**Six-axis arc welding robot, complete with stand, wire feeder, reel holder and torch**

**Who and why**
- Small fabrication shops that weld steel in batches and can't find enough welders.
- Dealers install and repair it on site with hand tools and a hoist.
- A middle-priced machine: cost matters, but a stopped cell costs the customer more.

**What it must do**
- Reach: 1,400 mm from the swivel axis to the wrist centre.
- Payload: 6 kg at the tool flange, centred up to 100 mm ahead of its face and 100 mm off its axis.
- Swivel at least 150° each way.
- Speed: at least 100°/s on the three main axes and 250°/s on the wrist.
- Return to a taught point within ±0.2 mm.
- Weld at 700 to 900 mm above the floor, with 1.2 mm wire at 300 A.
- Hold its position when power fails.
- After a torch collision: stop, return the torch to its place, carry on. A renewed torch neck must bring the wire back within 1 mm.

**Limits**
- Mass, complete: 400 kg at most.
- Fixed floor area: 1,100 x 700 mm at most.
- Two shifts a day in spatter and weld dust, inside a fence.
- Welding current must stay out of the arm's bearings and electronics.

**Must fit**
- Our six-axis controller cabinet: 200 V, 2,790 W of motors in total.
- Customers' own stands: four M16 bolts on a 300 mm square.
- Tool flange to ISO 9409-1-40-4-M6.
- Wire spools to ISO 544, S 300.
- Argon at 0.2 bar at the torch.

**Making it**
- 400 a year.
- We are machine builders. Tooling that needs thousands of parts to repay is out.
- A small crew assembles on benches; there is no line.

**Design reasoning**

**Where the arm stands and how far it goes**

The tool flange mostly points down, so I start from the work. The nozzle's mouth is 503 mm below the wrist centre. With the shoulder 1,250 mm above the floor and the wrist level with it, the mouth is at 747 mm, in the wanted band, at full reach. For work at 900 mm the wrist rises 153 mm above the shoulder, which costs only 9 mm of reach. The base puts the shoulder 578 mm up, and a welded pedestal on a floor plate adds 672 mm. Customers with their own stand leave the pedestal out.

The shoulder sits 160 mm ahead of the swivel axis. The lower arm is 520 mm long, and the wrist centre lies 735 mm ahead of the elbow and 100 mm above it. The elbow stops 25° short of straight, so shoulder to wrist is at most 1,248 mm. With the offset that makes 1,408 mm. A forearm 10 mm shorter would stop at 1,398 and miss the brief: at full stretch it lies 15° off the line from shoulder to wrist, so the 10 mm add 10 x cos 15° = 9.7 mm.

**Moving the elbow without carrying its motor**

A drive at the elbow is the simple answer. But its reducer, stator, rotor and brake alone weigh 9.3 kg, and at 520 mm they would load the shoulder with 9.3 x 9.81 x 0.52 = 47 N m. I put both drives on the shoulder axis, one in each cheek of the turret. One turns the lower arm; the other turns a 200 mm crank, and a rod parallel to the lower arm works the upper arm's tail. The price is a rod, a crank, more bearings and a link angle limited to 25° to 155°.

All three main axes use one 800 W motor and one 153 to 1 cycloidal reducer. The motor's 3.2 N m gives 3.2 x 153 x 0.8 = 392 N m. I estimate the whole moment of the stretched, loaded arm about the shoulder at 330 N m, and the two drives share it. At 3,000 rpm the output could turn at 118°/s; I rate it at 115. The 6 N m brake holds 6 x 153 = 918 N m before friction helps. The reducers have their own main bearings, so each link bolts straight to an output and no second bearing fights it.

The linkage works hardest at its end angles. At the peak of 1,000 N m the rod carries 1,000 / (0.2 x sin 25°) = 11.8 kN. The crank pin overhangs by 15.7 mm, and its 20 mm journal sees 11,800 x 15.7 / 785 = 236 MPa where it enters the first bearing, so it is hardened and tempered 42CrMo4. The crank's web stands 55 mm to the side of the rod. The 10.7 kN along the crank bends it to about 200 MPa beside the eye, too much for cast aluminium; the crank is ductile iron.

**Castings, because 400 a year pays for patterns**

Welded links would need much fitting and straightening, and dies would never repay. Turret, lower arm, upper arm and forearm are therefore cored sand castings in A356. The two arms have walls of 6 mm. The process asks for draft, partings that open, and seats that can be bored together: the lower arm's fork is line-bored in the set-up that cuts its shoulder seat. The base doesn't move, so it is cast iron with 8 mm walls. Pivots, motor plates and caps are turned; box lid, feeder tray and reel stand are laser-cut.

**A wrist with its motors close by**

Motors 4 to 6 could all sit at the tail and drive through nested shafts. That needs long concentric tubes and extra gears. Motors 5 and 6 weigh about 1 kg each, so moving them behind the elbow would save only some 10 N m there. I put them inside the forearm, where belts lead to the wrist. Axis 6 goes on through mitre gears; it therefore turns when axis 5 bends, and the controller must cancel that.

The 6 kg load, 200 mm ahead of the wrist centre and 100 mm aside, makes 58.9 x 0.224 = 13.2 N m on roll or bend, and the wrist itself adds about 1. The 80 to 1 strain-wave units there are rated at 22 N m. On the twist axis 58.9 x 0.1 = 5.9 N m meets 7.8. The smaller motors are 130 W each, so the total is 3 x 800 + 3 x 130 = 2,790 W.

**Wire, current and collisions**

A full spool is too heavy for the arm, so the reel stands on the turret and a conduit leads the wire to the feeder. The feeder sits on the upper arm, which keeps the torch cable short.

The current has two barriers at feeder and torch. The live outlet and pressure roll sit on an insulating block, the feed roll sits on an insulating hub, and the feeder's tray stands on insulating spacers. At the torch, a liner and then a laminate block separate it from the flange. The wire on the reel is live too, and there a plastic hub and guide are the only barrier.

The neck bends by 50°, which brings the nozzle's mouth onto axis 6: twisting changes the torch's direction and moves the arc only a little. Behind it, a sprung collar rests with three grooves on three balls. I estimate that it tips at 6 N m; a switch then opens the stop circuit, and the spring returns the torch. The neck's foot has a pilot and a clocking pin, so a new neck should need no new teaching.

**Cables through a turning joint**

The harness lies in a flat carrier round the swivel drive and rolls in a U. For 170° of swivel the U moves 64°. Its bend radius is 30 mm, only 3.3 times the diameter of the 9 mm trunks. A larger loop would widen the base. This one can stay only if trunks rated for flexing at that radius are found and last in a test; otherwise they must be split into thinner ones, or the base must grow. The lines then run inside both arms and through the hollow roll shaft.

**Ends of travel**

The swivel meets its stop at 170.8°. There a soft 16 mm pin bends at an estimated 20 kN: 135 J of full-speed overrun needs 7 mm. It is a cheap piece to renew and spares the castings. Rubber buffers, with switches that trip first, guard shoulder and link.

**Building and servicing**

Motors, roll drive and torch are built on the bench. On the floor the order is stand, base, swivel drive, turret, lower arm and crank with their drives, upper arm, roll drive, forearm, wrist, then welding gear. Once their leads are unplugged, the shoulder motors come off outward with their plates after four screws each, but the arm must be propped first, because the brake leaves with the motor. A prop can slip, so both links can be locked to the turret: the lower arm where it leans back at 45°, the crank where it points back and 45° down. An M12 screw stands in each cheek on a 20 mm sleeve; without the sleeve it reaches 13.5 mm into a hole in the link. At 91.5 mm from the axis the whole 330 N m make 3.6 kN, which bend the screw's 9.9 mm core to some 390 MPa; class 12.9 yields at 1,080. The motor plates are notched round these screws, so they come off while the links are locked. A dead axis must first be brought to its angle in the hoist, with its brake released. A sleeve left over shows that a link is still locked. Motors 5 and 6 come out under their belt covers. The swivel drive is the awkward one: its plate is screwed down from above, so the turret must be lifted off.

**Check against the brief**

- Reach: met, 1,408 mm at the elbow's buffer. The switch trips first, but its plunger has only 5 mm of travel on a lever of some 86 mm: that is 3.3°, and leaves 1,402.
- Payload: met, with 14 of 22 N m on roll and bend, 5.9 of 7.8 on twist and, by estimate, 330 N m on two shoulder drives of 392 each.
- Swivel: met, 170° each way.
- Speed: met, 115°/s on the main axes and at least 300°/s at the wrist, against 100 and 250. Full torque ends at 94 and 225°/s, but at 115 the 800 W still give 319 N m on each main axis, and at 300 the 130 W give 17 N m at the wrist.
- Repeatability, ±0.2 mm: to be tested.
- Working height: met, 700 to 900 mm with the wrist from 47 mm below the shoulder to 153 mm above it.
- 300 A with 1.2 mm wire: to be tested for heat.
- Holding without power: met, with a brake on every axis: 918 N m against 330 at the shoulder, and 0.5 x 80 = 40 N m against 14 at the wrist.
- Collision and return: to be tested. The new neck should repeat within 0.5 mm, if the brazing jig holds.
- Mass: met by estimate, 360 kg.
- Floor area: met, 960 x 600 mm.
- Two shifts in dust: to be tested, above all the cables in the swivel loop.
- Insulation: two barriers at feeder and torch, one at the reel; to be tested under voltage.
- Controller, stand bolts, flange and spool: met, with 2,790 W at 200 V, four 18 mm holes on a 300 mm square, four M6 on a 40 mm circle, and a 50 mm hub with its drive pin 44.5 mm out.
- Argon at 0.2 bar: to be tested.
- On-site service: met for the drives, with lower arm and crank locked to the turret and a hoist for the swivel drive; renewing pressed and bonded pivots with hand tools is to be tested.
- Installation on site: bolted down with hand tools; how the robot hangs from its two eye bolts has to be worked out.
- Cost: not costed; castings, reducers and motors must be priced before release.

Two weak spots stay open: the tight cable loop, and the crank's stress at the end angles. For crank and pin, fatigue with the notches at the eye and at the pin's 0.6 mm fillet must be worked out and the iron's grade fixed; if they fail, web and pin must be thicker. The open crank and rod rely on the fence, which doesn't protect whoever teaches inside it. Before release the cabinet must be shown to cut the drives when the gate opens, and to let the arm move for teaching only while an enabling switch is held, at 250 mm/s at most.

design.py (build123d, millimetres) builds the pieces and their assembly, and ends with product, the parts list, where each made piece names the folder of its shop programs. Its other words: bodies: what moves as one, the first standing still; joins: how the copies of a body hold; joints: a tree, each at 0 in the pose drawn; stops: copies that meet at the end of a range; loops: pins that close a linkage; couples: gears, screws, belts and cables; followers: pushed along until they touch; springs: their two ends; cables: drawn only; order: each copy with the way it comes from, and how far; show: about six seconds of the product at work; stands: false if it is held, hung or bolted down; mounted: what a wall, door or bench holds; slings: cloth or cord fast to two bodies; yearly: how many are made in a year; spec: the ratings, loads, sizes and flows of such a product; drives: what moves each axis; tools: tool points with their payload. Part 1 of 7:

FILE: design.py
"""Six-axis arc welding robot with a parallelogram, on its pedestal, with wire feeder, reel holder and torch."""

import functools
import math
from bisect import bisect
from itertools import accumulate

from build123d import *


# ---------------------------------------------------------------- axes and pose
SHOULDER_X, SHOULDER_Z = -160, 578  # axis 2, from axis 1 and the base's underside
LOWER_ARM, CRANK = 520, 200  # the sides of the parallelogram
ELBOW_DROP, WRIST_REACH = 100, 735  # axis 4 above the elbow; wrist centre ahead of it
FLANGE_DROP = 100  # tool flange from the wrist centre
LOWER_ARM_RISE, FOREARM_RISE, BEND = 24.5, 49, 85

# ---------------------------------------------------------------- shop sizes
PITCH = {2: 0.4, 2.5: 0.45, 3: 0.5, 4: 0.7, 5: 0.8, 6: 1, 8: 1.25, 10: 1.5, 12: 1.75, 16: 2}
CLEAR = {2: 2.4, 2.5: 2.9, 3: 3.4, 4: 4.5, 5: 5.5, 6: 6.6, 8: 9, 10: 11, 12: 13.5, 16: 18}
DRAFT, LEAD_IN, SLIP, PRESS, BOND = 1.5, 0.5, 0.05, 0.04, 0.05
WIDE_SLIP, PIN_PLAY, STRETCH = 0.1, 0.02, 0.97  # play of a pilot over 150 across and of a pin that is bonded; a rubber sleeve's free bore as a part of its seat
JOURNAL, SMALL_FIT, CONE_FIT, RETAINED = 0.011, 0.01, 0.025, 0.03  # interference of a ball bearing's ring, of a small one and of a cone; play of a thin ring that is bonded
DOWEL_D, DOWEL_L = 8, 24  # clocks the main joints, half in each piece
MARK = (2.5, 2)  # diameter and depth of a zero mark: a pair of them lines up across each joint to better than half a motor turn
GREASE_THREAD, GREASE_WAY = 8, 5  # M8x1

# ---------------------------------------------------------------- stand
FLOOR_L, FLOOR_W, FLOOR_T, FLOOR_SHIFT, ANCHOR_INSET = 960, 600, 20, 217, 30
FOOT_W, FOOT_T, FOOT_BOLTS = 460, 20, 412
COLUMN_W, COLUMN_H, COLUMN_WALL, COLUMN_R = 360, 620, 8, 12
TOP_W, TOP_T, VENT_D = 410, 12, 120
STAND_H = FLOOR_T + FOOT_T + COLUMN_H + TOP_T

# ---------------------------------------------------------------- base
BASE_FOOT_W, BASE_FOOT_T, BASE_FOOT_R, BASE_BOLTS = 362, 22, 28, 300
BASE_H, BASE_D, BASE_WALL, BASE_DRAFT, BASE_PARTING, BASE_BLEND = 258, 356, 8, 1.1, 14, 8
RIM_BORE, RIM_DEPTH, RIM_END_R = 328, 32, 11  # seat of the dust ring, and the radius in which it runs out at the stop's boss
DECK_Z, DECK_T, DECK_BORE, DECK_SEAT, DECK_PCD, DECK_PILOT = 194, 18, 204, 250, 224, 4
DECK_SLOT = (145, 28, 72)  # x, width and length of the way for the harness
DATUM_EDGE = (180, 120)  # y and length of the milled edge on the far side of the foot
BOX_END, BOX_W, BOX_LOW, BOX_TOP, BOX_RIM = 287, 232, 8, 174, 16
BOX_WINDOW = (170, 110, 92)  # width, height and height of its middle
LID_T, LID_START, PANEL_T, PANEL_W, PANEL_H = 3, 140, 3, 216, 156
SOCKET_Y, SOCKET_Z, GAS_Y, GAS_Z, GAS_THREAD = 30, 112, -70, 84, 12
POWER_SHELL, SIGNAL_SHELL, SOCKET_FLAT = 36, 30, 1.5  # the sockets' threads, unlike so that the trunks can't be swapped, and the flat that stops them turning
HATCH_ARC, HATCH_H, HATCH_Z, HATCH_T, HATCH_WINDOW = 47, 92, 80, 1.5, (100, 60)
DUST_RING_T, DUST_RING_H, DUST_SCREWS, DUST_SCREW_DROP = 8, 39, 12, 13
DUST_RING_Z, DUST_RING_D, DUST_RING_SLIT = BASE_H - RIM_DEPTH, RIM_BORE - 0.4, 1
LOOP_WALL = DUST_RING_D - 2 * DUST_RING_T  # the bore that the harness loop rolls in
TYPE_PLATE = (84, 46, 1)
STOP_BLOCK, STOP_FACE, STOP_Z = (44, 20, 20), -172, 244  # across, high, thick; its flat on the drum; the pin meets its side at 170.8 degrees
STOP_DOWEL, STOP_DOWEL_L, STOP_PITCH, STOP_BOSS_ARC = 10, 30, 29, 40  # the boss behind the flat makes the wall 16 thick from deck to rim
# The pin is soft and gives: it bends at 20 kN, takes the 135 J of a full-speed overrun in 7 mm, and is then renewed.
# At that force the block's dowel bears on the iron at 133 MPa, a fifth of what iron takes in compression, and the boss bends at under half of the iron's 250 MPa.
STOP_PIN_D, STOP_PIN_L, STOP_PIN_SEAT, STOP_RELIEF = 16, 60, 42, (24, 8)  # seat and room to bend
BASE_MARK, GREASE_PIPE_ANGLE, GREASE_PIPE_L = 99, 101, 54  # on the far side

# ---------------------------------------------------------------- cycloidal reducer of axes 1 to 3
RV_D, RV_PILOT, RV_OUT_D, RV_RATIO = 160, 130, 110, 153  # the pilots leave 1.5 mm beside the heads of the case's screws
RV_BACK, RV_FLANGE, RV_CASE, RV_FACE = -9, 24, 45, 48  # heights from the back of its flange
RV_CASE_PCD, RV_OUT_PCD, RV_SEAT, RV_MOTOR = 146, 76, 2, 26  # seat: depth of a link's pilot; motor flange behind the reducer's
RV_DOWEL_R, RV_DOWEL_ANGLES, PINION_END = 44, (30, 150), 33  # the dowels are uneven, so that a link fits one way only

# ---------------------------------------------------------------- swivel table and turret
SWIVEL_PLATE_D, TABLE_D, TABLE_T, DECK_SINK = 246, 344, 20, (14, 10)  # the deck screws are sunk under the loop's tray
TABLE_Z = DECK_Z + RV_MOTOR + RV_FACE - RV_SEAT  # its underside
TABLE_SLOT = (108, 40, 96)
LOOP_TRAY_D, LOOP_TRAY_T, DRUM_BORE, DRUM_T = 310, 5, 164, 2  # floor and inner wall of the harness loop
LOOP_SKIN, LOOP_PLAY, LOOP_FOLD = 1, 0.2, 190  # its carrier: wall, play, and the angle of its U with the turret at zero
LOOP_ANCHOR, LOOP_CLAMP = (29, 39, 138), (50, 63, 102)  # the carrier's ends on tray and table: from and to which angle, and the radius of their screws
BLOCK_W, BLOCK_H, BLOCK_FOOT, BLOCK_EAR, BLOCK_PITCH = 20, 22, 4, 9, 9.5  # harness connector blocks, eight poles to a pitch
TABLE_PLUGS, TAIL_PLUGS, ROOT_PLUGS = (1, 1, 2, 2, 2), (2, 1, 1, 1, 1, 1), (1, 1, 1, 1)  # their plugs' widths in pitches
TABLE_BLOCKS, TAIL_BLOCK_Y, TAIL_BLOCK_HOLES = [(-20, -92), (0, -116)], 11, 59  # power, then signal
WELL_D, WELL_T = 292, 1.5  # cover between the cheeks
TURRET_Z = BASE_H + 2
RING_D, RING_H, RING_BORE, TURRET_PCD = 364, 58, 280, 320
TURRET_BOLT_ANGLES, BOLT_SEAT_D, BOLT_SEAT_Z = (0, 45, 90, 169, 180, 191, 270, 315), 25, 55  # spot faces for their washers
SKIRT_H = TABLE_Z + TABLE_T - TURRET_Z
SHOULDER = (SHOULDER_X, SHOULDER_Z - TURRET_Z)
CHEEK_IN, CHEEK_OUT, CHEEK_D, CHEEK_WALL = 77, 130, 204, 9
CHEEK_SIDE = [(-166, 50), (148, 50), (-24, 294), (-66, 345), (-160, 345), (-242, 262)]
CHEEK_ROOM = [(-154, 57), (130, 57), (-34, 289), (-70, 334), (-160, 334), (-231, 260)]
# height, front, rear, half width, fullness
TURRET_ROWS = [(44, -179, 179, 179, 2), (66, -180, 178, 178, 2), (120, -212, 172, 161, 2.4), (175, -250, 165, 141, 3.2), (216, -280, 160, 129, 4.5), (270, -310, 160, 127, 6), (356, -330, 160, 127, 6)]
OUTPUT_Y = 72  # reducer faces from the middle
TURRET_PAD = (-82, 136, 100, 66, 168, 73)  # x, z, width, height, face, hole spacing
CHEEK_CABLE = (-117, 195, 28)
CHEEK_RIB = (-78, 14, 152, 218)  # x, width, y at the pad, and the height where it runs out
EYE_X, EYE_Y, EYE_Z, EYE_BOSS, EYE_BOSS_H = -33, 147, 281, 38, 34
LUG_END, LUG_W, STOP_PIN_R = 217, 130, 188
MOTOR_PLATE_D, MOTOR_PLATE_PCD = 196, 180
PLATE_PILOT, PLATE_PILOT_L, PLATE_PORT = 166, 5, -60  # its pilot in the cheek; angle of the grease inlet
PLATE_SEAL, PLATE_RECESS, PLATE_INLET_R = (115, 4), 2.1, 48  # the O-ring on the reducer's back sends the grease through the gears
SHOULDER_RANGE, SHOULDER_OVERRUN = (20, 180), 2  # from level and pointing back; the buffers are met this much further
# The shoulder's stops lie inside the near cheek. The switch has cut the drive before a buffer is met. A buffer takes the 66 J of a full-speed overrun in 12 mm at 11 MPa, and 130 J in 16 mm.
CHEEK_BUFFER, BUFFER_R, BUFFER_Y, BUFFER_FLOOR = (34, 30, 45), 87, -60, 10  # radial, wide and long; where its middle lies; what its screw clamps
ABUTMENT_AIM, ABUTMENT_SPREAD, ABUTMENT_END, ABUTMENT_ROOT = 290, 48, 114, -90  # the block between the buffers; their faces lie so many degrees to each side of it
OVERTRAVEL_THREAD, OVERTRAVEL_TIP, OVERTRAVEL_STROKE = 12, 63.5, 4  # M12x1; the plunger's tip from the shoulder axis
# An M12 screw in each cheek locks lower arm or crank while its motor is off. It is parked on a sleeve, and goes into the link without it.
LOCK_R, LOCK_ANGLE, LOCK_BORE, LOCK_SHANK, LOCK_SLEEVE = 91.5, 12, 13, 35, 20  # from the shoulder axis; bore for the plain shank and its depth; the sleeve's length

# ---------------------------------------------------------------- main motor, three times
MAIN_FLANGE_W, MAIN_FLANGE_T, MAIN_BOLTS, MAIN_PILOT = 156, 14, 124, 110
MAIN_BODY_D, MAIN_FINS, MAIN_FIN_T, MAIN_L = 142, 28, 7.5, 108
MAIN_SHIELD_D, MAIN_SHIELD_T, MAIN_SHIELD_PCD = 142, 12, 126
MAIN_STATOR = dict(d=115, stack=25, long=38, gap_d=87, rim=3, bore=32)
MAIN_STACK_Z, MAIN_SPIGOT, MAIN_SHAFT_L = -24.5, 4, 41
MAIN_LEAD, MAIN_GLAND, MAIN_GLAND_SEAT = (22, -62, -60), 16, 24  # seat of the power lead's gland, its thread and its spot face
MAIN_BRAKE = dict(d=87, long=42, pcd=72, screw=4, bore=14, key=5, hub=24, hub_l=18, flange=6, disc=6)
MAIN_KEYS = (29, -92)  # middles of the keys for input gear and brake
MAIN_SEAT_D, MAIN_SEAT_Z = 18, -13  # spot faces for the washers of its four screws
# The rear bearing holds the shaft: a steel retainer clamps its outer ring. The front one slides in a steel sleeve, where a wave washer preloads both with 120 N.
SLEEVE_D, SLEEVE_L, SLEEVE_FIT, SLEEVE_PLAY, SLEEVE_SHOULDER = 53, 16, 0.06, 0.02, 38  # it stays tight in the aluminium to a rise of 98 K
RETAINER_D, RETAINER_T, RETAINER_NIP, RETAINER_SINK = 48, 4, 0.2, 3.5  # nip: what the ring stands out of the shield
CAP_D, CAP_H, CAP_RIM_D, CAP_RIM_T, CAP_PCD, CAP_WALL = 58, 42, 76, 3, 67, 4
ENCODER_D, ENCODER_H, ENCODER_PCD = 46, 14, 40

# ---------------------------------------------------------------- lower arm, crank, rod and pivots
ARM_HUB_R, ARM_HUB_LIFT, ARM_EAR_R, ARM_WALL, ARM_EDGE_R = 76, 9, 47, 6, 6
ARM_HALF, ARM_HUB_FAR, ARM_PARTING, ARM_RAMP = 66, 34, -16, (245, 380)
ARM_BACK = [(125, 68), (243, 57), (365, 52)]
ARM_BELLY = [(150, -51)]
ARM_GAP, ARM_GAP_X, ARM_BOSS_D, ARM_PORT_D = 42, 452, 124, 56  # fork and harness port
ARM_SCOOP, ARM_PAD_X = (198, -64, 37, -40), 413  # scoop: x, z, radius, floor
ARM_REBATE, ARM_LUG = -42, (101, 22)  # the hub is cut back to there for the cheek's buffers; reach and thickness of the two lugs that meet them
ARM_CAM = [(57, -11.5), (67, 6), (65.5, 15), (57, 15)]  # out and onward from where the overtravel switch stands at each end of the range
ARM_WINDOW, HUB_PORT_Z = (30, 70, -21), -12  # wide, high and y of the harness's way into the hub; grease outlet under the seat of each hub
ARM_MARK, BELLY_SPOTS = (108, -10), [(295, -40), (350, -40)]  # radius and angle of the zero mark; screws under the arm
FOLD_PAD, FOLD_SWITCH_AT, FOLD_LEAD_AT, LEAD_WAY = (181, 16), (192, -41.5), (226, -26), 7  # buffer and switch that the crank meets when the arm folds
CRANK_HUB_Y, CRANK_WEB_Y, CRANK_BOSS_Y, EYE_R = (42, 74), (46, 64), (15, 62), 28
ROD_H, ROD_T, ROD_EYE_R, ROD_EYE_T, PIN_D, CRANK_PIN_D = 30, 20, 25, 24, 18, 22
ROD_FLATS, ROD_FLAT_L = (60, LOWER_ARM / 2, LOWER_ARM - 60), 44  # where its gate and its two clamping lugs are milled off
# bore, outside, width, cup's width; cone's width, corner, roller, rollers, contact angle
TAPER_32006 = ((30, 55, 17, 13), (17, 1, 5.9, 19, 16))
TAPER_32004 = ((20, 42, 15, 12), (15, 0.6, 5.3, 16, 14))
TAPER_30202 = ((15, 35, 11.75, 10), (11, 0.6, 4.7, 14, 13))
# bearing; the fixed shaft's diameter, its collar, the face that this stops on, and its pulling thread; the cones' backs and the ears' faces from the middle; cap, its screws
ELBOW = dict(bearing=TAPER_32006[0], shaft=36, collar=44, seat=38.5, pull=10, shoulder=43, face=ARM_HALF, cap=92, pcd=78, screw=4, screws=4)
ROD_PIVOT = dict(bearing=TAPER_30202[0], shaft=PIN_D, collar=23, seat=ROD_EYE_T / 2, pull=6, shoulder=15, face=31, cap=52, pcd=44, screw=3, screws=3)
# At peak torque the rod pulls 11.8 kN: 236 MPa in the crank pin's journal, and 20 kN on a bearing that bears 27 kN.
CRANK_PIVOT = dict(bearing=TAPER_32004[0], collar=26, cap=58, pcd=49, screw=3, screws=3)
PIVOT_CAP_T, CRANK_CAP_T, CRANK_CONES, CRANK_WASHER_T = 6, 9, (16, 55), 4  # backs of the cones on the crank pin
SHIM_T, NILOS_T = 0.5, 0.3  # shims are picked in steps of 0.05 to set each pair of taper bearings

# ---------------------------------------------------------------- upper arm and axis 4
TUBE_D, TUBE_WALL, NOSE_X, TAIL_X, TAIL_D, TAIL_TAPER_X = 130, 6, -250, 228, 118, 120
NOSE_BORE, NOSE_SEAT, NOSE_PCD, TAIL_BORE, TAIL_PCD = 96, 18, 112, 80, 98
ELBOW_LUG_R, ELBOW_LUG_Y, ROD_EAR_GAP = 50, (18, 40), 14
FEEDER_PADS, FEEDER_PAD_Y, FEEDER_PAD_Z, FEEDER_PAD_D = (-44, 178), 37, 80, 24
NOSE_PAD = (-204, 40, 74)  # x, length, top
OVAL_PAD = (67, 33, 102, 44, 66)  # x, z, length, height, face
OVAL_GAS_X, OVAL_GLAND_X, OVAL_SCREW_X, OVAL_HOLES = 51, 89, 27, [(47, 3), (90, 3)]
SIDE_COVER_X, SIDE_COVER_L, SIDE_COVER_ARC, SIDE_COVER_T, SIDE_WINDOW = -187, 68, 92, 1.5, (48, 60)
NOSE_SLOT_X, NOSE_SLOT_W, NOSE_SLOTS = -132, 15, [(-27, 24, 50), (0, 16, 57), (27, 24, 50)]  # z, height, floor
FAR_BOSS_D, FAR_BOSS_Y = 24, 70  # hold the casting on the mill
STOP_RIB_Y, SWITCH_AT = 14, (92, -73.5)
ROLL_FLANGE_T, ROLL_GAP, ROLL_TUBE_D, ROLL_CHAMBER, ROLL_DEPTH = 12, 1, 88, 74, 102
ROLL_JOURNAL, ROLL_SHAFT_D, ROLL_BORE, ROLL_PCD, ROLL_WINDOW_Z = 60, 45, 35, 112, -44
ROLL_FIT = 0.025  # the journal is ground to m5, for its bearing and the lip seal
ADAPTER_D, ADAPTER_T = 86, 12
ZERO_PLATE, ZERO_TICK = (10, 30, 1.5), (2, 1)  # the tick's width and depth
ROLL_SCREW_Z, ROOT_DOWEL_R, ROOT_DOWEL_D = -9, 46, 6  # set screw in the unit's input; dowel under the forearm
TAIL_BOND = (206, -32)  # x and z of the earth boss in the tail
SENSOR_PLUG_X, SENSOR_PLUG_HOLE = -20, 12.2  # the shock sensor's plug on the tray

# ---------------------------------------------------------------- strain-wave units and wrist motors
SW_FLANGE_D, SW_BODY_D, SW_OUT_D, SW_PCD, SW_OUT_PCD = 79, 63, 38, 71, 26  # size 17
SW_REACH, SW_FLANGE_T, SW_SEAT, SW_RATIO = 26, 6, 1.5, 80  # reach: output face ahead of the flange
SMALL_FLANGE_W, SMALL_FLANGE_D, SMALL_FLANGE_T, SMALL_PCD, SMALL_PILOT = 62, 80, 6, 70, 30
SMALL_BODY_D, SMALL_L, SMALL_SHIELD_T, SMALL_SHIELD_PCD, SMALL_SPIGOT = 60, 65, 6, 55, 2
SMALL_STATOR = dict(d=50, stack=14, long=22, gap_d=35, rim=1.6, bore=14)
SMALL_STACK_Z, SMALL_LEAD_Z, SMALL_KEY_Z, SMALL_SHAFT_L, SHAFT_FLAT = -15, -36, -58, 22.5, 3.5
SMALL_BRAKE = dict(d=46, long=25, pcd=40, screw=3, bore=6, key=2, hub=10.5, hub_l=9, flange=0, disc=4)
BELT_PITCH, BELT_W, PULLEY_TEETH, BELT_TEETH = 3, 6, 24, (130, 210)  # HTD 3M
PULLEY_Y, PULLEY_HUB, PULLEY_L = 63.5, 6, 15
BELT_CENTRES = [(teeth - PULLEY_TEETH) * BELT_PITCH / 2 for teeth in BELT_TEETH]
SLIDE_PLATE, SLIDE_SCREWS, MOTOR_WINDOW = (96, 62, 4), (82, 36), (68, 64)
MITRE_TEETH, MITRE_MODULE, MITRE_FACE, MITRE_BACK, MITRE_FLAT = 20, 1, 4.5, 20, 2.5

# ---------------------------------------------------------------- forearm and wrist
ROOT_X = WRIST_REACH + NOSE_X - 2 * ROLL_FLANGE_T - ROLL_GAP  # the forearm's root face
FORK_R, FORK_Y, FORK_GAP, FORK_DEPTH = 58, 56, 42, 112
# along, half depth, half width, fullness
FOREARM_ROWS = [(-64, 59, 64, 8), (20, 59, 64, 8), (110, 59, 63, 5), (220, 61, 63, 3.7), (330, 63, 63, 3.4), (395, 63, 64, 2.3), (440, 65, 65, 2), (464, 65, 65, 2)]
FOREARM_ROOM = [(119, 51, 47, 4), (220, 55, 47, 3), (330, 57, 47, 2.8), (375, 52, 46, 2.3), (398, 38, 38, 2), (410, 37, 37, 2)]
ROOT_BORE, ROOT_FLANGE_T, SCALLOP_X, SCALLOP_W, SCALLOP_Z = 76, 9, 404, 28, 36.5
SPLICE_X, SPLICE_PITCH, SPLICE_L, SPLICE_WINDOW, SPLICE_REACH = 283, 56, 44, (36, 44), 43  # the plugs of motors 5 and 6 lie under the near cover, between two windows
COVER_HEAD_R, COVER_R, COVER_L, COVER_H, COVER_WALL, COVER_SEAT = 57, 45, 343, 28, 4, 8
COVER_SCREWS = [(x, way * z) for x, z in ((-37, 33), (88, 36), (218, 36), (346, 36)) for way in (1, -1)]
WRIST_R, WRIST_HALF, WRIST_SHOULDER, WRIST_NOSE, WRIST_NOSE_D = 40, 40.5, 46, 62, 79
WRIST_BORE, WRIST_WEB, HUB_JOURNAL, HUB_PCD, HUB_END = 34, 8, 50, 42, 58
TWIST_D, TWIST_END, TWIST_FACE, TWIST_PCD, TWIST_PILOT, TWIST_OUT_PCD = 80, 92, 88, 68, 48, 17  # size 14 unit
TOOL_D, TOOL_PCD, TOOL_RECESS, TOOL_DOWEL = 50, 40, 25, 6  # ISO 9409-1-40-4-M6
FLANGE_DOWEL_AT, FLANGE_DOWEL_D = (0, 14), 3

# ---------------------------------------------------------------- torch, from the wrist centre
TORCH_X, TIP_DROP, NECK_ANGLE, NECK_R, NECK_D = -147, 503, 50, 90, 18
BRACKET_T, BRACKET_W, BRACKET_LEG, BRACKET_END = 16, 30, (-102, -90), 240
SENSOR_W, SENSOR_TOP, SENSOR_H, SENSOR_CAP_T = 50, 187, 52, 6
SENSOR_BOLTS, SENSOR_CAP_BOLTS, SENSOR_SEAMS, SENSOR_SEAM = 38, 38, (8, 43), (1, 0.5)  # heights of the two seams round the housing, their width and depth
SENSOR_PILOT, TORCH_DOWEL = (10, 7), (4, 16)  # two pilots locate the sensor on its insulator, and pairs of dowels the joints from there to the flange
SENSOR_BORE, SENSOR_LEDGE, SENSOR_GIVE, SENSOR_FLOOR_HOLE, SENSOR_CAP_HOLE = 36, 11, 5, 25, 28  # the holes let the torch tilt by 7 degrees
SENSOR_PIN_PCD, SENSOR_PIN_D, SENSOR_BALL, VEE_DEPTH, VEE_ROOT = 30, 3, 4, 2, 1.5  # the grooves' roots are rounded out for the quench
SENSOR_SHAFT_D, WIRE_BORE, LINER_BORE, LINER_D, LINER_NECK = 14, 8, 14.25, 19, 16
COLLAR_D, COLLAR_Z, COLLAR_T, PISTON_FLOOR, PISTON_HOLE, PISTON_PLAY = 33.5, 15, 6, 9, 24, 0.03
PISTON_GROOVE, CAP_RECESS, TOP_BOOT_SEAT = (4.5, 9, 1.3), 3, (38, 3)  # groove for switch and grease: from, to and depth; the spring's seat; the upper boot's
BOOT_D, BOOT_L, BOOT_SEAT, BOOT_BAND_BORE, FERRULE_D, FERRULE_L = 46, 31, (41, 5), 45.2, 22, 20  # the band is crimped to squeeze the boot by a sixth
BUSH_HOLE, BUSH_T, TRAY_BUSH_HOLE, TRAY_BUSH_T, PILOT_H = 7, 1.5, 12, 1.5, 3  # insulating bushes and the bracket's pilot
NUT_TOP, NUT_L, NUT_D, NOZZLE_L, NOZZLE_D, BAND_L = 283, 48, 33, 66, 18, 10
NECK_THREAD, NECK_SEAT_L, SHAFT_SOCKET, NECK_WASHER_T = 24, 18, 10, 3  # M24x1.5 on the seat at the sensor's shaft
NECK_PILOT, NECK_COLLAR, NECK_SOCKET, NECK_PIN_AT, NECK_PIN = (11, 4.5), (22, 6), 14, (8, 0), (3, 8)  # the neck's foot, and the pin that clocks it
NUT_CORE_D, NUT_CORE_L, NUT_THREAD_L, NUT_HEX = 28, 26, 15, (24, 8)  # the union nut under the cover
NECK_CORE_D, NECK_WALL, HOLDER_COLLAR = 14, 3, (16, 5)  # the copper tube under the neck's sleeve

# ---------------------------------------------------------------- feeder and reel holder
TRAY_T, TRAY_W, TRAY_Z, TRAY_X, TRAY_TAB_W = 3, 124, 88, (-58, 192), 100
TRAY_SIDE = [(-31, 0), (168, 0), (168, 27), (-17, 64)]  # x, height above the tray's underside
TRAY_PLUG = (6, 34, 32)  # x, height, hole
FEEDER_ROLL, FEEDER_MOTOR, WIRE_LINE = (46, 212), (180, 205), (48, 242)  # x, z; the wire's y, z
FEEDER_FLANGE = (146, 10, 137)  # diameter, thickness and screw circle of the motor
VALVE_BOLTS, COIL_AT = [(14, 178), (38, 178)], (30, -39.5)
DRIVE_Y, DRIVE_PCD, DRIVE_ANGLES, DRIVE_FLOOR = (30, 40), 88, (180, 240, 300, 0), 4  # the insulating block under rolls and outlet; its screws are sunk, and keep away from the wire
FEED_ROLL_R, PRESSURE_ROLL_D, ROLL_Y, FEED_SHAFT_D, FEED_FLAT = 30.3, 30, (42, 54), 12, 5  # the wire stands 0.3 out of the feed roll's groove
PRESSURE_PIVOT, LATCH_PIVOT, LATCH_LEAN, LATCH_SEAT = (78, 266), (16, 256), 14, 26  # pins of the pressure arm and of the swing bolt that holds it down
LATCH_SPRING = (16, 2.5, 30)  # outside, wire and fitted length: 40.5 when free and 27 N/mm give 280 N, which the arm makes a pinch of 505 N
FEEDER_BOLTS = [(x, y) for x in (10, 110) for y in (-8, 22)]
STRIP_T, STRIP_R, STRIP_Y, STRIP_TIP = 6, 9, (132, 200), EYE_X - 22
STRIP_KNEE, STRIP_FOOT = (172, 138), (10, 46)  # knee: height, and x where the slope ends; foot: y and height
STRIP_BOLTS = [(25, 22), (50, 22)]  # y, z
POST_T, POST_Y, POST_X = 10, 158, 102
POST = [(-26, 0), (26, 0), (26, 364), (-30, 354), (-60, 342), (-28, 266)]
REEL_Z, REEL_D, REEL_DEPTH, REEL_BOLTS = 324, 346, 112, [(-17, 22), (8, -44)]  # from the post's foot
BOOM_RISE, BOOM_L, BOOM_W, BOOM_T = 24, (-34, 290), 90, 3
GUIDE_X, GUIDE_TURN, GUIDE_TAB, GUIDE_THREAD = 280, -25, (-45, 35), 16  # the tab that aims the conduit at the coil's tangent
SPOOL_W, SPOOL_BORE, SPOOL_PIN_R, SPOOL_PIN = 103, 50, 44.5, (9, 14)  # ISO 544 spool S 300


# ================================================================ drawing tools
ABOVE = (Align.CENTER, Align.CENTER, Align.MIN)
FLIP = Rot(180, 0, 0)


def polar(r, angle):
    return r * math.cos(math.radians(angle)), r * math.sin(math.radians(angle))


def ring(pcd, count, first=0, at=(0, 0)):
    return [(at[0] + x, at[1] + y) for x, y in (polar(pcd / 2, first + 360 * k / count) for k in range(count))]


def grid(w, h, at=(0, 0)):
    return [(at[0] + a * w / 2, at[1] + b * h / 2) for a, b in ((1, 1), (-1, 1), (-1, -1), (1, -1))]


def facing(origin, normal, x_dir=None):
    """A place on a face: its z points out of the work."""
    return Plane(origin, x_dir=x_dir, z_dir=normal).location


def top(z, spots=((0, 0),), way=1):
    return [facing((x, y, z), (0, 0, way), (1, 0, 0)) for x, y in spots]


def flank(y, spots=((0, 0),), way=None):
    """Places at (x, z) on a face square to Y, which looks away from the middle unless way says otherwise."""
    return [facing((x, y, z), (0, way or math.copysign(1, y), 0), (1, 0, 0)) for x, z in spots]


def end(x, spots=((0, 0),), way=1):
    return [facing((x, y, z), (way, 0, 0), (0, 1, 0)) for y, z in spots]


def raised(places, by):
    return [place * Pos(0, 0, by) for place in places]


def within(frames, places):
    """Every place in every frame."""
    return [frame * place for frame in (frames if isinstance(frames, list) else [frames]) for place in places]


def peg(places, d, high, mode=Mode.ADD):
    with Locations(*places):
        Cylinder(d / 2, high, align=ABOVE, mode=mode)


def drill(places, d, depth, above=0):
    """Holes; a thread is drawn at its major diameter."""
    peg(raised(places, -depth), d, depth + above, Mode.SUBTRACT)


def turned(profile, at=Location(), mode=Mode.ADD, arc=360):
    """Revolves (diameter, z) corners about the z of at. A third number is a chamfer, or a radius if negative."""
    with BuildSketch(Plane.XZ) as half:
        Polygon(*[(p[0] / 2, p[1]) for p in profile], align=None)
        for d, z, edge in (p for p in profile if len(p) > 2):
            corner = half.vertices().sort_by_distance((d / 2, z, 0))[0]
            chamfer(corner, edge) if edge > 0 else fillet(corner, -edge)
    revolve(at * half.sketch, Axis(at.position, Plane(at).z_dir), arc, mode=mode)


def seat(place, *steps, above=0):
    """A stepped bore of (diameter, depth) with a lead-in at its mouth."""
    mouth, depths = steps[0][0], [LEAD_IN, *(depth for _, depth in steps)]
    walls = [(d, -z) for k, (d, _) in enumerate(steps) for z in depths[k:k + 2]]
    turned([(0, above + 0.01), (mouth + 2 * LEAD_IN, above + 0.01), (mouth + 2 * LEAD_IN, 0), *walls, (0, -depths[-1])], place, Mode.SUBTRACT)


def outline(corners):
    """A face from (x, y) corners; a third number rounds the corner."""
    with BuildSketch() as shape:
        Polygon(*[c[:2] for c in corners], align=None)
        for x, y, r in (c for c in corners if len(c) > 2):
            fillet(shape.vertices().sort_by_distance((x, y, 0))[0], r)
    face = shape.sketch.face()
    return face if face.normal_at().Z > 0 else -face


def oblong(w, h, r=0, at=(0, 0)):
    with BuildSketch() as shape:
        with Locations(at):
            SlotOverall(w, h) if 2 * r == h < w else RectangleRounded(w, h, r) if r else Rectangle(w, h)
    return shape.sketch.face()


def disc(d, at=(0, 0)):
    with BuildSketch() as shape:
        with Locations(at):
            Circle(d / 2)
    return shape.sketch.face()


def hexagon(across_flats):
    return outline(ring(across_flats / math.cos(math.pi / 6), 6))


def link(a, ra, b, rb, over=(), under=()):
    """Two circles, a left of b, joined by tangents; or through the corners over and under."""
    def touch(centre, r, other, r_other, way):
        dx, dy = other[0] - centre[0], other[1] - centre[1]
        return Vector(centre) + Vector(polar(r, math.degrees(math.atan2(dy, dx) + way * math.acos((r - r_other) / math.hypot(dx, dy)))))

    a_over, a_under = touch(a, ra, *((over[0], 0) if over else (b, rb)), 1), touch(a, ra, *((under[-1], 0) if under else (b, rb)), -1)
    b_over, b_under = touch(b, rb, *((over[-1], 0) if over else (a, ra)), -1), touch(b, rb, *((under[0], 0) if under else (a, ra)), 1)
    along = (Vector(b) - Vector(a)).normalized()
    with BuildSketch() as shape:
        with BuildLine():
            Polyline(a_over, *over, b_over)
            ThreePointArc(b_over, Vector(b) + along * rb, b_under)
            Polyline(b_under, *under, a_under)
            ThreePointArc(a_under, Vector(a) - along * ra, a_over)
        make_face()
    face = shape.sketch.face()
    return face if face.normal_at().Z > 0 else -face


def upright(face, z0, z1, taper=0, mode=Mode.ADD):
    """Extrudes a face of the XY plane from z0 to z1, narrowing by taper."""
    extrude(Pos(0, 0, z0) * (face if z1 > z0 else -face), abs(z1 - z0), taper=taper, mode=mode)


def across(face, y0, y1, taper=0, mode=Mode.ADD):
    """Extrudes a face drawn in (x, z) from y0 to y1, narrowing by taper."""
    extrude(Plane.XZ.offset(-y0) * (face if y1 < y0 else -face), abs(y1 - y0), taper=taper, mode=mode)


def along(face, x0, x1, taper=0, mode=Mode.ADD):
    """Extrudes a face drawn in (y, z) from x0 to x1, narrowing by taper."""
    extrude(Plane.YZ.offset(x0) * (face if x1 > x0 else -face), abs(x1 - x0), taper=taper, mode=mode)


def drafted(face, half, mode=Mode.ADD, middle=0):
    """A boss or rib on both sides of a parting square to Y."""
    extrude(Plane.XZ.offset(-middle) * face, half, both=True, taper=DRAFT, mode=mode)


def strike(shape, origin, way):
    """The place where a line from origin first meets a cast face."""
    point, normal = min(shape.find_intersection_points(Axis(origin, way)), key=lambda hit: (hit[0] - Vector(origin)).length)
    return facing(point, normal)


def section(x, y0, y1, half, n):
    """The outline across X at x: y0 to y1 wide at the parting, half high on each side of it. n: 2 an ellipse, 6 nearly square."""
    y, wide, edges = (y0 + y1) / 2, (y1 - y0) / 2, []
    lean = math.tan(math.radians(DRAFT)) * half
    turns = [k * math.pi / 400 for k in range(401)]
    rise = [abs(math.sin(t)) ** (2 / n) if 0 < k < 400 else 0 for k, t in enumerate(turns)]
    for high in (half, -half):
        fine = [Vector(x, y + (wide - lean * r) * math.copysign(abs(math.cos(t)) ** (2 / n), math.cos(t)), high * r) for t, r in zip(turns, rise)]
        run = [0, *accumulate((b - a).length for a, b in zip(fine, fine[1:]))]
        spots = [(bisect(run, s := run[-1] * k / 12) - 1, s) for k in range(1, 12)]
        points = [fine[0], *(fine[i] + (fine[i + 1] - fine[i]) * ((s - run[i]) / (run[i + 1] - run[i])) for i, s in spots), fine[-1]]
        ways = [Vector(0, -lean, way * high).normalized() * (run[-1] / 12) for way in (1, -1)]
        edges.append(Edge.make_spline(points, ways, parameters=list(range(13)), scale=False))
    return Wire(edges)


def flowing(rows, at, count=18):
    """A smooth solid through rows of section(), taken at even steps on curves that never overshoot them."""
    steps = [b[0] - a[0] for a, b in zip(rows, rows[1:])]
    rates = [[(v - u) / h for u, v in zip(a, b)] for a, b, h in zip(rows, rows[1:], steps)]
    slopes = [rates[0], *([2 * p * q / (p + q) if p * q > 0 else 0 for p, q in zip(a, b)] for a, b in zip(rates, rates[1:])), rates[-1]]
    wires = []
    for i in range(count):
        s, k = i * sum(steps) / (count - 1), 0
        while k < len(steps) - 1 and s > steps[k]:
            s, k = s - steps[k], k + 1
        t, h = s / steps[k], steps[k]
        row = [(1 + 2 * t) * (1 - t) ** 2 * a + t * (1 - t) ** 2 * h * p + t * t * (3 - 2 * t) * b + t * t * (t - 1) * h * q for a, b, p, q in zip(rows[k], rows[k + 1], slopes[k], slopes[k + 1])]
        wires.append(at * section(*row))
    return Solid.make_loft(wires)


def lean(height, angle=DRAFT):
    return height * math.tan(math.radians(angle))


# ================================================================ screw patterns, each in its link's own frame
def drum_r(z):
    """The base drum's outside radius at a height."""
    return BASE_D / 2 - lean(z - BASE_PARTING, BASE_DRAFT)


def on_drum(angle, z):
    return Rot(0, 0, angle) * Pos(drum_r(z), 0, z) * Rot(0, 90 - BASE_DRAFT, 0)


def on_box(x, z):
    return Pos(x, lean(z - BASE_PARTING, BASE_DRAFT) - BOX_W / 2, z) * Rot(90 - BASE_DRAFT, 0, 0)


def on_rim(r, angle, z):
    """On a round wall about Z."""
    return Rot(0, 0, angle) * Pos(r, 0, z) * Rot(0, 90, 0)


def mark(places):
    drill(places, *MARK, 1)


def grease_port(r, angle, z, inner, face, mouth=7, past=4.5, beyond=0, at=Location()):
    """A thread in a rim, and its way inward and up to the reducer's side.."""
    drill([at * on_rim(r, angle, z)], GREASE_THREAD, 11, 1)
    drill([at * on_rim(r, angle, z)], GREASE_WAY, r - inner + beyond)
    drill(within(at, top(face, [polar(inner, angle)])), mouth, face - z + past)


def block_length(plugs, ears=True):
    return sum(plugs) * BLOCK_PITCH + 0.5 + 2 * BLOCK_EAR * ears


def on_tube(x, angle, lift=0):
    """On the upper arm's round wall, so many degrees up from its near side."""
    return Rot(90 - angle, 0, 0) * Pos(x, 0, TUBE_D / 2 + lift)


FOOT_SPOTS, BASE_SPOTS = grid(FOOT_BOLTS, FOOT_BOLTS), grid(BASE_BOLTS, BASE_BOLTS)
DECK_SPOTS, RV_CASE_SPOTS, RV_OUT_SPOTS = ring(DECK_PCD, 6, 30), ring(RV_CASE_PCD, 8, 22.5), ring(RV_OUT_PCD, 6)
LID_SPOTS = [(x, way * (BOX_W / 2 - 10)) for x in (196, 272) for way in (1, -1)]
PANEL_PLACE = Pos(BOX_END - lean(BOX_WINDOW[2] - BASE_PARTING, BASE_DRAFT), 0, BOX_WINDOW[2]) * Rot(0, -BASE_DRAFT, 0) * end(0)[0]
PANEL_SPOTS = grid(PANEL_W - 36, PANEL_H - 36)
BOARD_SIZE, BOARD_X, BOARD_STAND = (56, 90, 1.6), 226, 12  # battery board
CELL_AT, CELL_PEGS = (-12, 3), 17  # the CR123A holder and its two screw holes
BOARD_SPOTS = grid(BOARD_SIZE[0] - 10, BOARD_SIZE[1] - 10)
HATCH_PLACE = on_drum(-90, HATCH_Z) * Rot(0, 0, 90)
HATCH_SPOTS = grid(HATCH_ARC - 6, HATCH_H - 18)
HATCH_SCREWS = [Pos(0, y, -drum_r(HATCH_Z)) * Rot(0, a, 0) * Pos(0, 0, drum_r(HATCH_Z)) for a, y in HATCH_SPOTS]
DUST_ANGLES = [-156 + 360 * k / DUST_SCREWS for k in range(DUST_SCREWS - 1)]  # the swivel stop stands in place of the last
DUST_PLACES = [Rot(0, 0, a) * Pos(drum_r(BASE_H - DUST_SCREW_DROP) + 0.1, 0, BASE_H - DUST_SCREW_DROP) * Rot(0, 90, 0) for a in DUST_ANGLES]
TYPE_PLACE, TYPE_SPOTS, EARTH_PLACE = on_box(229, 103), [(-36, 0), (36, 0)], on_box(234, 28)
STOP_SPOTS = ring(STOP_PITCH, 2)
STOP_PLACES = end(STOP_FACE, [(y, STOP_Z) for y, _ in STOP_SPOTS], -1)
NEAR_UNIT, FAR_UNIT = (facing((0, way * (OUTPUT_Y + RV_FACE), 0), (0, -way, 0), (way, 0, 0)) for way in (-1, 1))
DECK_DOWEL, TABLE_DOWEL, RV_DOWEL_SPOTS = polar(DECK_PCD / 2, 180), polar(TURRET_PCD / 2, 135), [polar(RV_DOWEL_R, a) for a in RV_DOWEL_ANGLES]
SWIVEL_PORT_Z, PLATE_PORT_Z = -15, -17.5  # grease ways, from the reducer's flange
HUB_PORTS = [dict(r=ARM_BOSS_D / 2, angle=-90 * way, z=HUB_PORT_Z, inner=0, face=0, at=flank(way * OUTPUT_Y)[0]) for way in (-1, 1)]  # of lower arm and crank
LOOP_TRAY_SPOTS = ring(208, 3)
ANCHOR_SPOTS, LOOP_CLAMP_SPOTS = ([polar(r, start + part * (stop - start)) for part in (0.25, 0.75)] for start, stop, r in (LOOP_ANCHOR, LOOP_CLAMP))
BASE_BOND, TABLE_BOND, ROOT_BOND, MOTOR_BOND, LUG_T = (250, -60), (-88, -92), (0, 28), (0, -50), 0.8  # earth lugs
CAM_ANGLES = [ABUTMENT_AIM - limit for limit in SHOULDER_RANGE]  # on the lower arm's hub
LUG_ANGLES = [angle + way * (ABUTMENT_SPREAD + SHOULDER_OVERRUN) for angle, way in zip(CAM_ANGLES, (1, -1))]
ABUTMENT = Pos(SHOULDER[0], 0, SHOULDER[1]) * Rot(0, -ABUTMENT_AIM, 0)
BUFFER_SEATS = [ABUTMENT * Rot(0, -way * ABUTMENT_SPREAD, 0) * top(-way * CHEEK_BUFFER[2], [(BUFFER_R, BUFFER_Y)], way)[0] for way in (1, -1)]
OVERTRAVEL_PLACE = ABUTMENT * end(ABUTMENT_END, [(BUFFER_Y, 0)])[0]
TURRET_SPOTS = [polar(TURRET_PCD / 2, a) for a in TURRET_BOLT_ANGLES]
LOCK_SPOT, ARM_LOCK, CRANK_LOCK = (polar(LOCK_R, LOCK_ANGLE + turn) for turn in (0, -45, 45))  # met with the lower arm 45 degrees up and the crank 45 degrees down
LOCK_PLACES = [flank(way * CHEEK_OUT, [(SHOULDER[0] + LOCK_SPOT[0], SHOULDER[1] + LOCK_SPOT[1])])[0] for way in (-1, 1)]
PLATE_SPOTS, MAIN_SPOTS = ring(MOTOR_PLATE_PCD, 4), grid(MAIN_BOLTS, MAIN_BOLTS)
MAIN_SHIELD_SPOTS, CAP_SPOTS, ENCODER_SPOTS = ring(MAIN_SHIELD_PCD, 4, 45), ring(CAP_PCD, 3, 90), ring(ENCODER_PCD, 2)
RETAINER_SPOTS, SPLICE_SPOTS = ring(ENCODER_PCD, 3, 90), ring(SPLICE_PITCH, 2, 90)
SMALL_SPOTS, SMALL_SHIELD_SPOTS = ring(SMALL_PCD, 4, 45), ring(SMALL_SHIELD_PCD, 4)
SW_CASE_SPOTS, SW_OUT_SPOTS = ring(SW_PCD, 6, 30), ring(SW_OUT_PCD, 6)
NOSE_SPOTS, ROLL_SPOTS, TAIL_SPOTS = ring(NOSE_PCD, 6, 30), ring(ROLL_PCD, 6), ring(TAIL_PCD, 4, 45)
FEEDER_PAD_SPOTS = [(x, way * FEEDER_PAD_Y) for x in FEEDER_PADS for way in (1, -1)]
FAR_BOSS_SPOTS = [(OVAL_GLAND_X, OVAL_PAD[1]), (SIDE_COVER_X, 0)]
SIDE_COVER_ANGLES = (-40, 40)
SWITCH_HOLES = ring(14, 2)
SWITCH_SPOTS, FOLD_SWITCH_SPOTS = ([(x + dx, z) for dx, _ in SWITCH_HOLES] for x, z in (SWITCH_AT, FOLD_SWITCH_AT))
HUB_SPOTS, TWIST_SPOTS, TWIST_OUT_SPOTS, TOOL_SPOTS = ring(HUB_PCD, 4, 45), ring(TWIST_PCD, 6, 30), ring(TWIST_OUT_PCD, 6), ring(TOOL_PCD, 4, 45)
BLOCK_SPOTS, ROOT_BLOCK_SPOTS = (ring(block_length(plugs) - 7, 2) for plugs in (TABLE_PLUGS, ROOT_PLUGS))
TABLE_BLOCK_SPOTS, TAIL_BLOCK_SPOTS = [(x + dx, y) for x, y in TABLE_BLOCKS for dx, _ in BLOCK_SPOTS], grid(TAIL_BLOCK_HOLES, 2 * TAIL_BLOCK_Y)
CLAMP_SPOTS = [(x, way * y) for x, y in ((107, 62), (-119, 34)) for way in (1, -1)]  # lugs inside the turret ring, which hold it for milling and then carry the well cover
ZERO_SPOTS, ZERO_FLAT = [(0, -6), (0, 6)], 63


# ================================================================ castings: outer body, cored room, machined piece
@functools.cache
def base_body():
    with BuildPart() as body:
        foot = oblong(BASE_FOOT_W, BASE_FOOT_W, BASE_FOOT_R)
        upright(foot, BASE_PARTING, BASE_FOOT_T, DRAFT)
        fillet(body.edges().group_by(Axis.Z)[-1], 4)
        upright(foot, BASE_PARTING, 0, DRAFT)
        upright(disc(BASE_D), BASE_PARTING, BASE_H, BASE_DRAFT)
        box = outline([(100, -BOX_W / 2), (BOX_END, -BOX_W / 2, 6), (BOX_END, BOX_W / 2, 6), (100, BOX_W / 2)])
        upright(box, BASE_PARTING, BOX_TOP, BASE_DRAFT)
        upright(box, BASE_PARTING, BOX_LOW, DRAFT)
        add(base_blend())
    return body.part


def base_blend():
    """Between drum and foot; it runs out at the foot's sides."""
    high, wide = BASE_FOOT_T + 2 * BASE_BLEND, BASE_D + 4 * BASE_BLEND
    with BuildPart() as blend:
        turned([(0, BASE_PARTING), (wide, BASE_PARTING), (wide, BASE_FOOT_T), (2 * drum_r(BASE_FOOT_T), BASE_FOOT_T, -BASE_BLEND), (2 * drum_r(high), high), (0, high)])
        upright(oblong(BASE_FOOT_W, BASE_FOOT_W), BASE_PARTING, high, DRAFT, Mode.INTERSECT)
    return blend.part


def harness_slot(x, wide, long):
    return oblong(long, wide, wide / 2).rotate(Axis.Z, 90).translate((x, 0, 0))


def box_mouth():
    """The opening under the lid."""
    return outline([(186, BOX_RIM + 4 - BOX_W / 2, 10), (BOX_END - BOX_RIM - 4, BOX_RIM + 4 - BOX_W / 2, 10), (BOX_END - BOX_RIM - 4, BOX_W / 2 - BOX_RIM - 4, 10), (186, BOX_W / 2 - BOX_RIM - 4, 10)])


@functools.cache
def base_room():
    """Motor room under the deck, harness room above it with the stop's boss, and the connector box."""
    def inside(z):
        return 2 * (drum_r(z) - BASE_WALL)

    under, over = DECK_Z - DECK_T, DECK_Z - 3
    with BuildPart() as room:
        turned([(0, -1), (inside(0) - 30, -1), (inside(0) - 30, 14), (inside(30), 30, -8), (inside(under), under, -6), (DECK_BORE - 5, under), (DECK_BORE - 5, DECK_Z + 3), (DECK_SEAT - 6, DECK_Z + 3),
                (DECK_SEAT, over), (inside(over), over, -6), (inside(DUST_RING_Z - 12), DUST_RING_Z - 12), (RIM_BORE - 5, DUST_RING_Z - 3), (RIM_BORE - 5, BASE_H + 1), (0, BASE_H + 1)])
        boss = [(LOOP_WALL + 2, over - 1), (BASE_D, over - 1), (BASE_D, BASE_H + 2), (LOOP_WALL - 5, BASE_H + 2), (LOOP_WALL - 5, DUST_RING_Z + 3), (LOOP_WALL + 2, DUST_RING_Z)]
        turned(boss, Rot(0, 0, 180 - STOP_BOSS_ARC / 2), Mode.SUBTRACT, STOP_BOSS_ARC)
        upright(outline([(100, 11 - BOX_W / 2), (BOX_END - 12, 11 - BOX_W / 2, 8), (BOX_END - 12, BOX_W / 2 - 11, 8), (100, BOX_W / 2 - 11)]), BOX_LOW + 9, BOX_TOP - 14, BASE_DRAFT)
        upright(box_mouth(), BOX_TOP - 15, BOX_TOP + 1)
        along(oblong(*BOX_WINDOW[:2], 12, (0, BOX_WINDOW[2])), BOX_END + 1, BOX_END - 22)
        across(oblong(*HATCH_WINDOW, 12, (0, HATCH_Z)), -BASE_D / 2 - 1, -150)
    return room.part


def datum_edge():
    y, long = DATUM_EDGE
    return oblong(long, 30, 10, (0, y + 15))


def stop_flat():
    return oblong(26, 120, 0, (STOP_FACE - 13, 0))


def rim_seat():
    """For the dust ring. It leaves the stop's boss standing, flush with the ring's bore.."""
    half = 180 - STOP_BOSS_ARC / 2
    path = Edge.make_circle(RIM_BORE / 2 - RIM_END_R, start_angle=-half, end_angle=half)
    with BuildSketch() as shape:
        SlotArc(path, 2 * RIM_END_R)
        Circle(LOOP_WALL / 2)
    return shape.sketch.face()

def make_base():
    with BuildPart() as base:
        add(base_body())
        add(base_room(), mode=Mode.SUBTRACT)
        upright(datum_edge(), -1, BASE_FOOT_T + BASE_BLEND, mode=Mode.SUBTRACT)
        upright(stop_flat(), BASE_H + 1, STOP_Z - STOP_BLOCK[1] / 2, mode=Mode.SUBTRACT)
        upright(rim_seat(), BASE_H + 1, DUST_RING_Z, mode=Mode.SUBTRACT)
        drill(top(DECK_Z + 5), DECK_SEAT + 4, 5)
        seat(Pos(0, 0, DECK_Z), (DECK_BORE, DECK_T + 1))
        drill(top(DECK_Z, [DECK_DOWEL]), DOWEL_D, DOWEL_L / 2)
        upright(harness_slot(*DECK_SLOT), DECK_Z, DECK_Z - DECK_T - 1, mode=Mode.SUBTRACT)
        drill(top(DECK_Z, DECK_SPOTS), 8, DECK_T + 1)
        drill(top(BASE_FOOT_T, BASE_SPOTS), CLEAR[16], BASE_FOOT_T)
        drill(top(BOX_TOP, LID_SPOTS), 4, 12)
        drill([PANEL_PLACE * Pos(*spot) for spot in PANEL_SPOTS], 4, 14)
        drill(STOP_PLACES, 8, 20)
        drill(end(STOP_FACE, [(0, STOP_Z)], -1), STOP_DOWEL, 20)
        drill(DUST_PLACES, CLEAR[6], 14, 1)
        drill([HATCH_PLACE * place for place in HATCH_SCREWS], 4, 10, 1)
        drill([TYPE_PLACE * Pos(*spot) for spot in TYPE_SPOTS], 3, 8, 1)
        drill([EARTH_PLACE], 6, 14, 1)
        drill(top(BOX_LOW + 9, [BASE_BOND]), 4, 10)
        drill([on_rim(BASE_D / 2, GREASE_PIPE_ANGLE, DECK_Z + RV_MOTOR + SWIVEL_PORT_Z)], 13, 16)
        mark([on_drum(BASE_MARK, BASE_H - 6)])
    return base.part


TURRET_AXES = Plane((0, 0, 0), x_dir=(0, 0, 1), z_dir=(0, 1, 0))
SCALLOP = [(-29, RING_H), (29, RING_H), (11, 150, 10), (-11, 150, 10)]  # room for the side bolts
SCALLOP_Y, NOTCH_X, NOTCH_Y = 146, 93, 100


def eye_flat(way):
    """What is milled off the top of an eye's boss."""
    return oblong(2 * EYE_BOSS, 50, 0, (EYE_X, way * (EYE_Y + 9)))


def eye_boss(way):
    reach = EYE_Y + EYE_BOSS / 2
    with BuildPart() as boss:
        upright(link((EYE_X, way * 50), EYE_BOSS / 2 + 4, (EYE_X, way * EYE_Y), EYE_BOSS / 2), EYE_Z - EYE_BOSS_H - 5, EYE_Z + 5)
        drafted(oblong(2 * EYE_BOSS, EYE_BOSS_H + 2 * lean(reach), 0, (EYE_X, EYE_Z + 1 - EYE_BOSS_H / 2)), reach + 1, Mode.INTERSECT)
    return boss.part


def cheek_ribs():
    """From each pad up to the cheek's crease."""
    (x, wide, y, high), low = CHEEK_RIB, TURRET_PAD[1] + TURRET_PAD[3] / 2 - 1
    with BuildPart() as ribs:
        along(outline([(-y, low), (y, low), (CHEEK_OUT - 3, high), (3 - CHEEK_OUT, high)]), x - wide, x + wide)
        drafted(oblong(wide + 2 * lean(y), 200, 0, (x, low)), y + 1, Mode.INTERSECT)
    return ribs.part


@functools.cache
def turret_body():
    """Ring and cheeks, with stock on the lug and the gap between the cheeks still filled."""
    shell = flowing(TURRET_ROWS, TURRET_AXES)
    pad_x, pad_z, pad_w, pad_h, pad_y, _ = TURRET_PAD
    with BuildPart() as body:
        drafted(outline(CHEEK_SIDE), RING_D / 2)
        add(shell, mode=Mode.INTERSECT)
        turned([(0, 0), (RING_D, 0), (RING_D, RING_H - 4), (RING_D - 12, RING_H), (0, RING_H)])
        drafted(disc(CHEEK_D + 2 * lean(CHEEK_OUT), SHOULDER), CHEEK_OUT)
        drafted(oblong(pad_w + 2 * lean(pad_y), pad_h + 2 * lean(pad_y), 9, (pad_x, pad_z)), pad_y)
        drafted(outline([(150, -4), (LUG_END + 3, -4), (LUG_END + 3, RING_H), (150, RING_H)]), LUG_W / 2)
        add(cheek_ribs())
        for way in (1, -1):
            add(eye_boss(way))
    return body.part


def abutment_side():
    """Its two slopes carry the shoulder's buffers.."""
    radial, _, long = CHEEK_BUFFER
    slope = [Vector(BUFFER_R + out, -long).rotate(Axis.Z, ABUTMENT_SPREAD) for out in (-radial / 2 - 4, radial / 2 + 2)]
    half = [(slope[0].X, slope[0].Y), (slope[1].X, slope[1].Y, 2), (ABUTMENT_END, slope[1].Y - 10, 6)]
    return Pos(*SHOULDER) * Rot(0, 0, ABUTMENT_AIM) * outline([*half, *((u, -v, *r) for u, v, *r in half[::-1])])


@functools.cache
def turret_room():
    """The gap between the cheeks, their hollows and the ring's opening."""
    hollow = flowing([(z, x0 + CHEEK_WALL, x1 - CHEEK_WALL, half - CHEEK_WALL - 1, n) for z, x0, x1, half, n in TURRET_ROWS], TURRET_AXES)
    with BuildPart() as room:
        across(outline(CHEEK_ROOM), -RING_D / 2, RING_D / 2)
        add(hollow, mode=Mode.INTERSECT)
        across(disc(CHEEK_D - 4, SHOULDER), -RING_D, RING_D, mode=Mode.SUBTRACT)
        for way in (1, -1):
            across(oblong(76, 220, 10, (0, RING_H)), way * (SCALLOP_Y - CHEEK_WALL), way * RING_D, mode=Mode.SUBTRACT)
            across(oblong(100, 300, 0, (NOTCH_X + 50 - CHEEK_WALL, RING_H)), way * (NOTCH_Y - CHEEK_WALL), way * RING_D, mode=Mode.SUBTRACT)
            across(oblong(56, 80, 10, (EYE_X, EYE_Z)), way * (CHEEK_OUT - 2 * CHEEK_WALL), way * RING_D, mode=Mode.SUBTRACT)
        across(oblong(560, 400, 0, (-40, RING_H + 199)), -CHEEK_IN, CHEEK_IN)
        across(abutment_side(), ABUTMENT_ROOT, BUFFER_Y + CHEEK_BUFFER[1] / 2, mode=Mode.SUBTRACT)
        upright(disc(RING_BORE), -1, RING_H + 2)
        for x, y in CLAMP_SPOTS:
            upright(link((x, y), 12, (1.2 * x, 1.2 * y), 18), SKIRT_H + 10, RING_H - 1, mode=Mode.SUBTRACT)
    return room.part
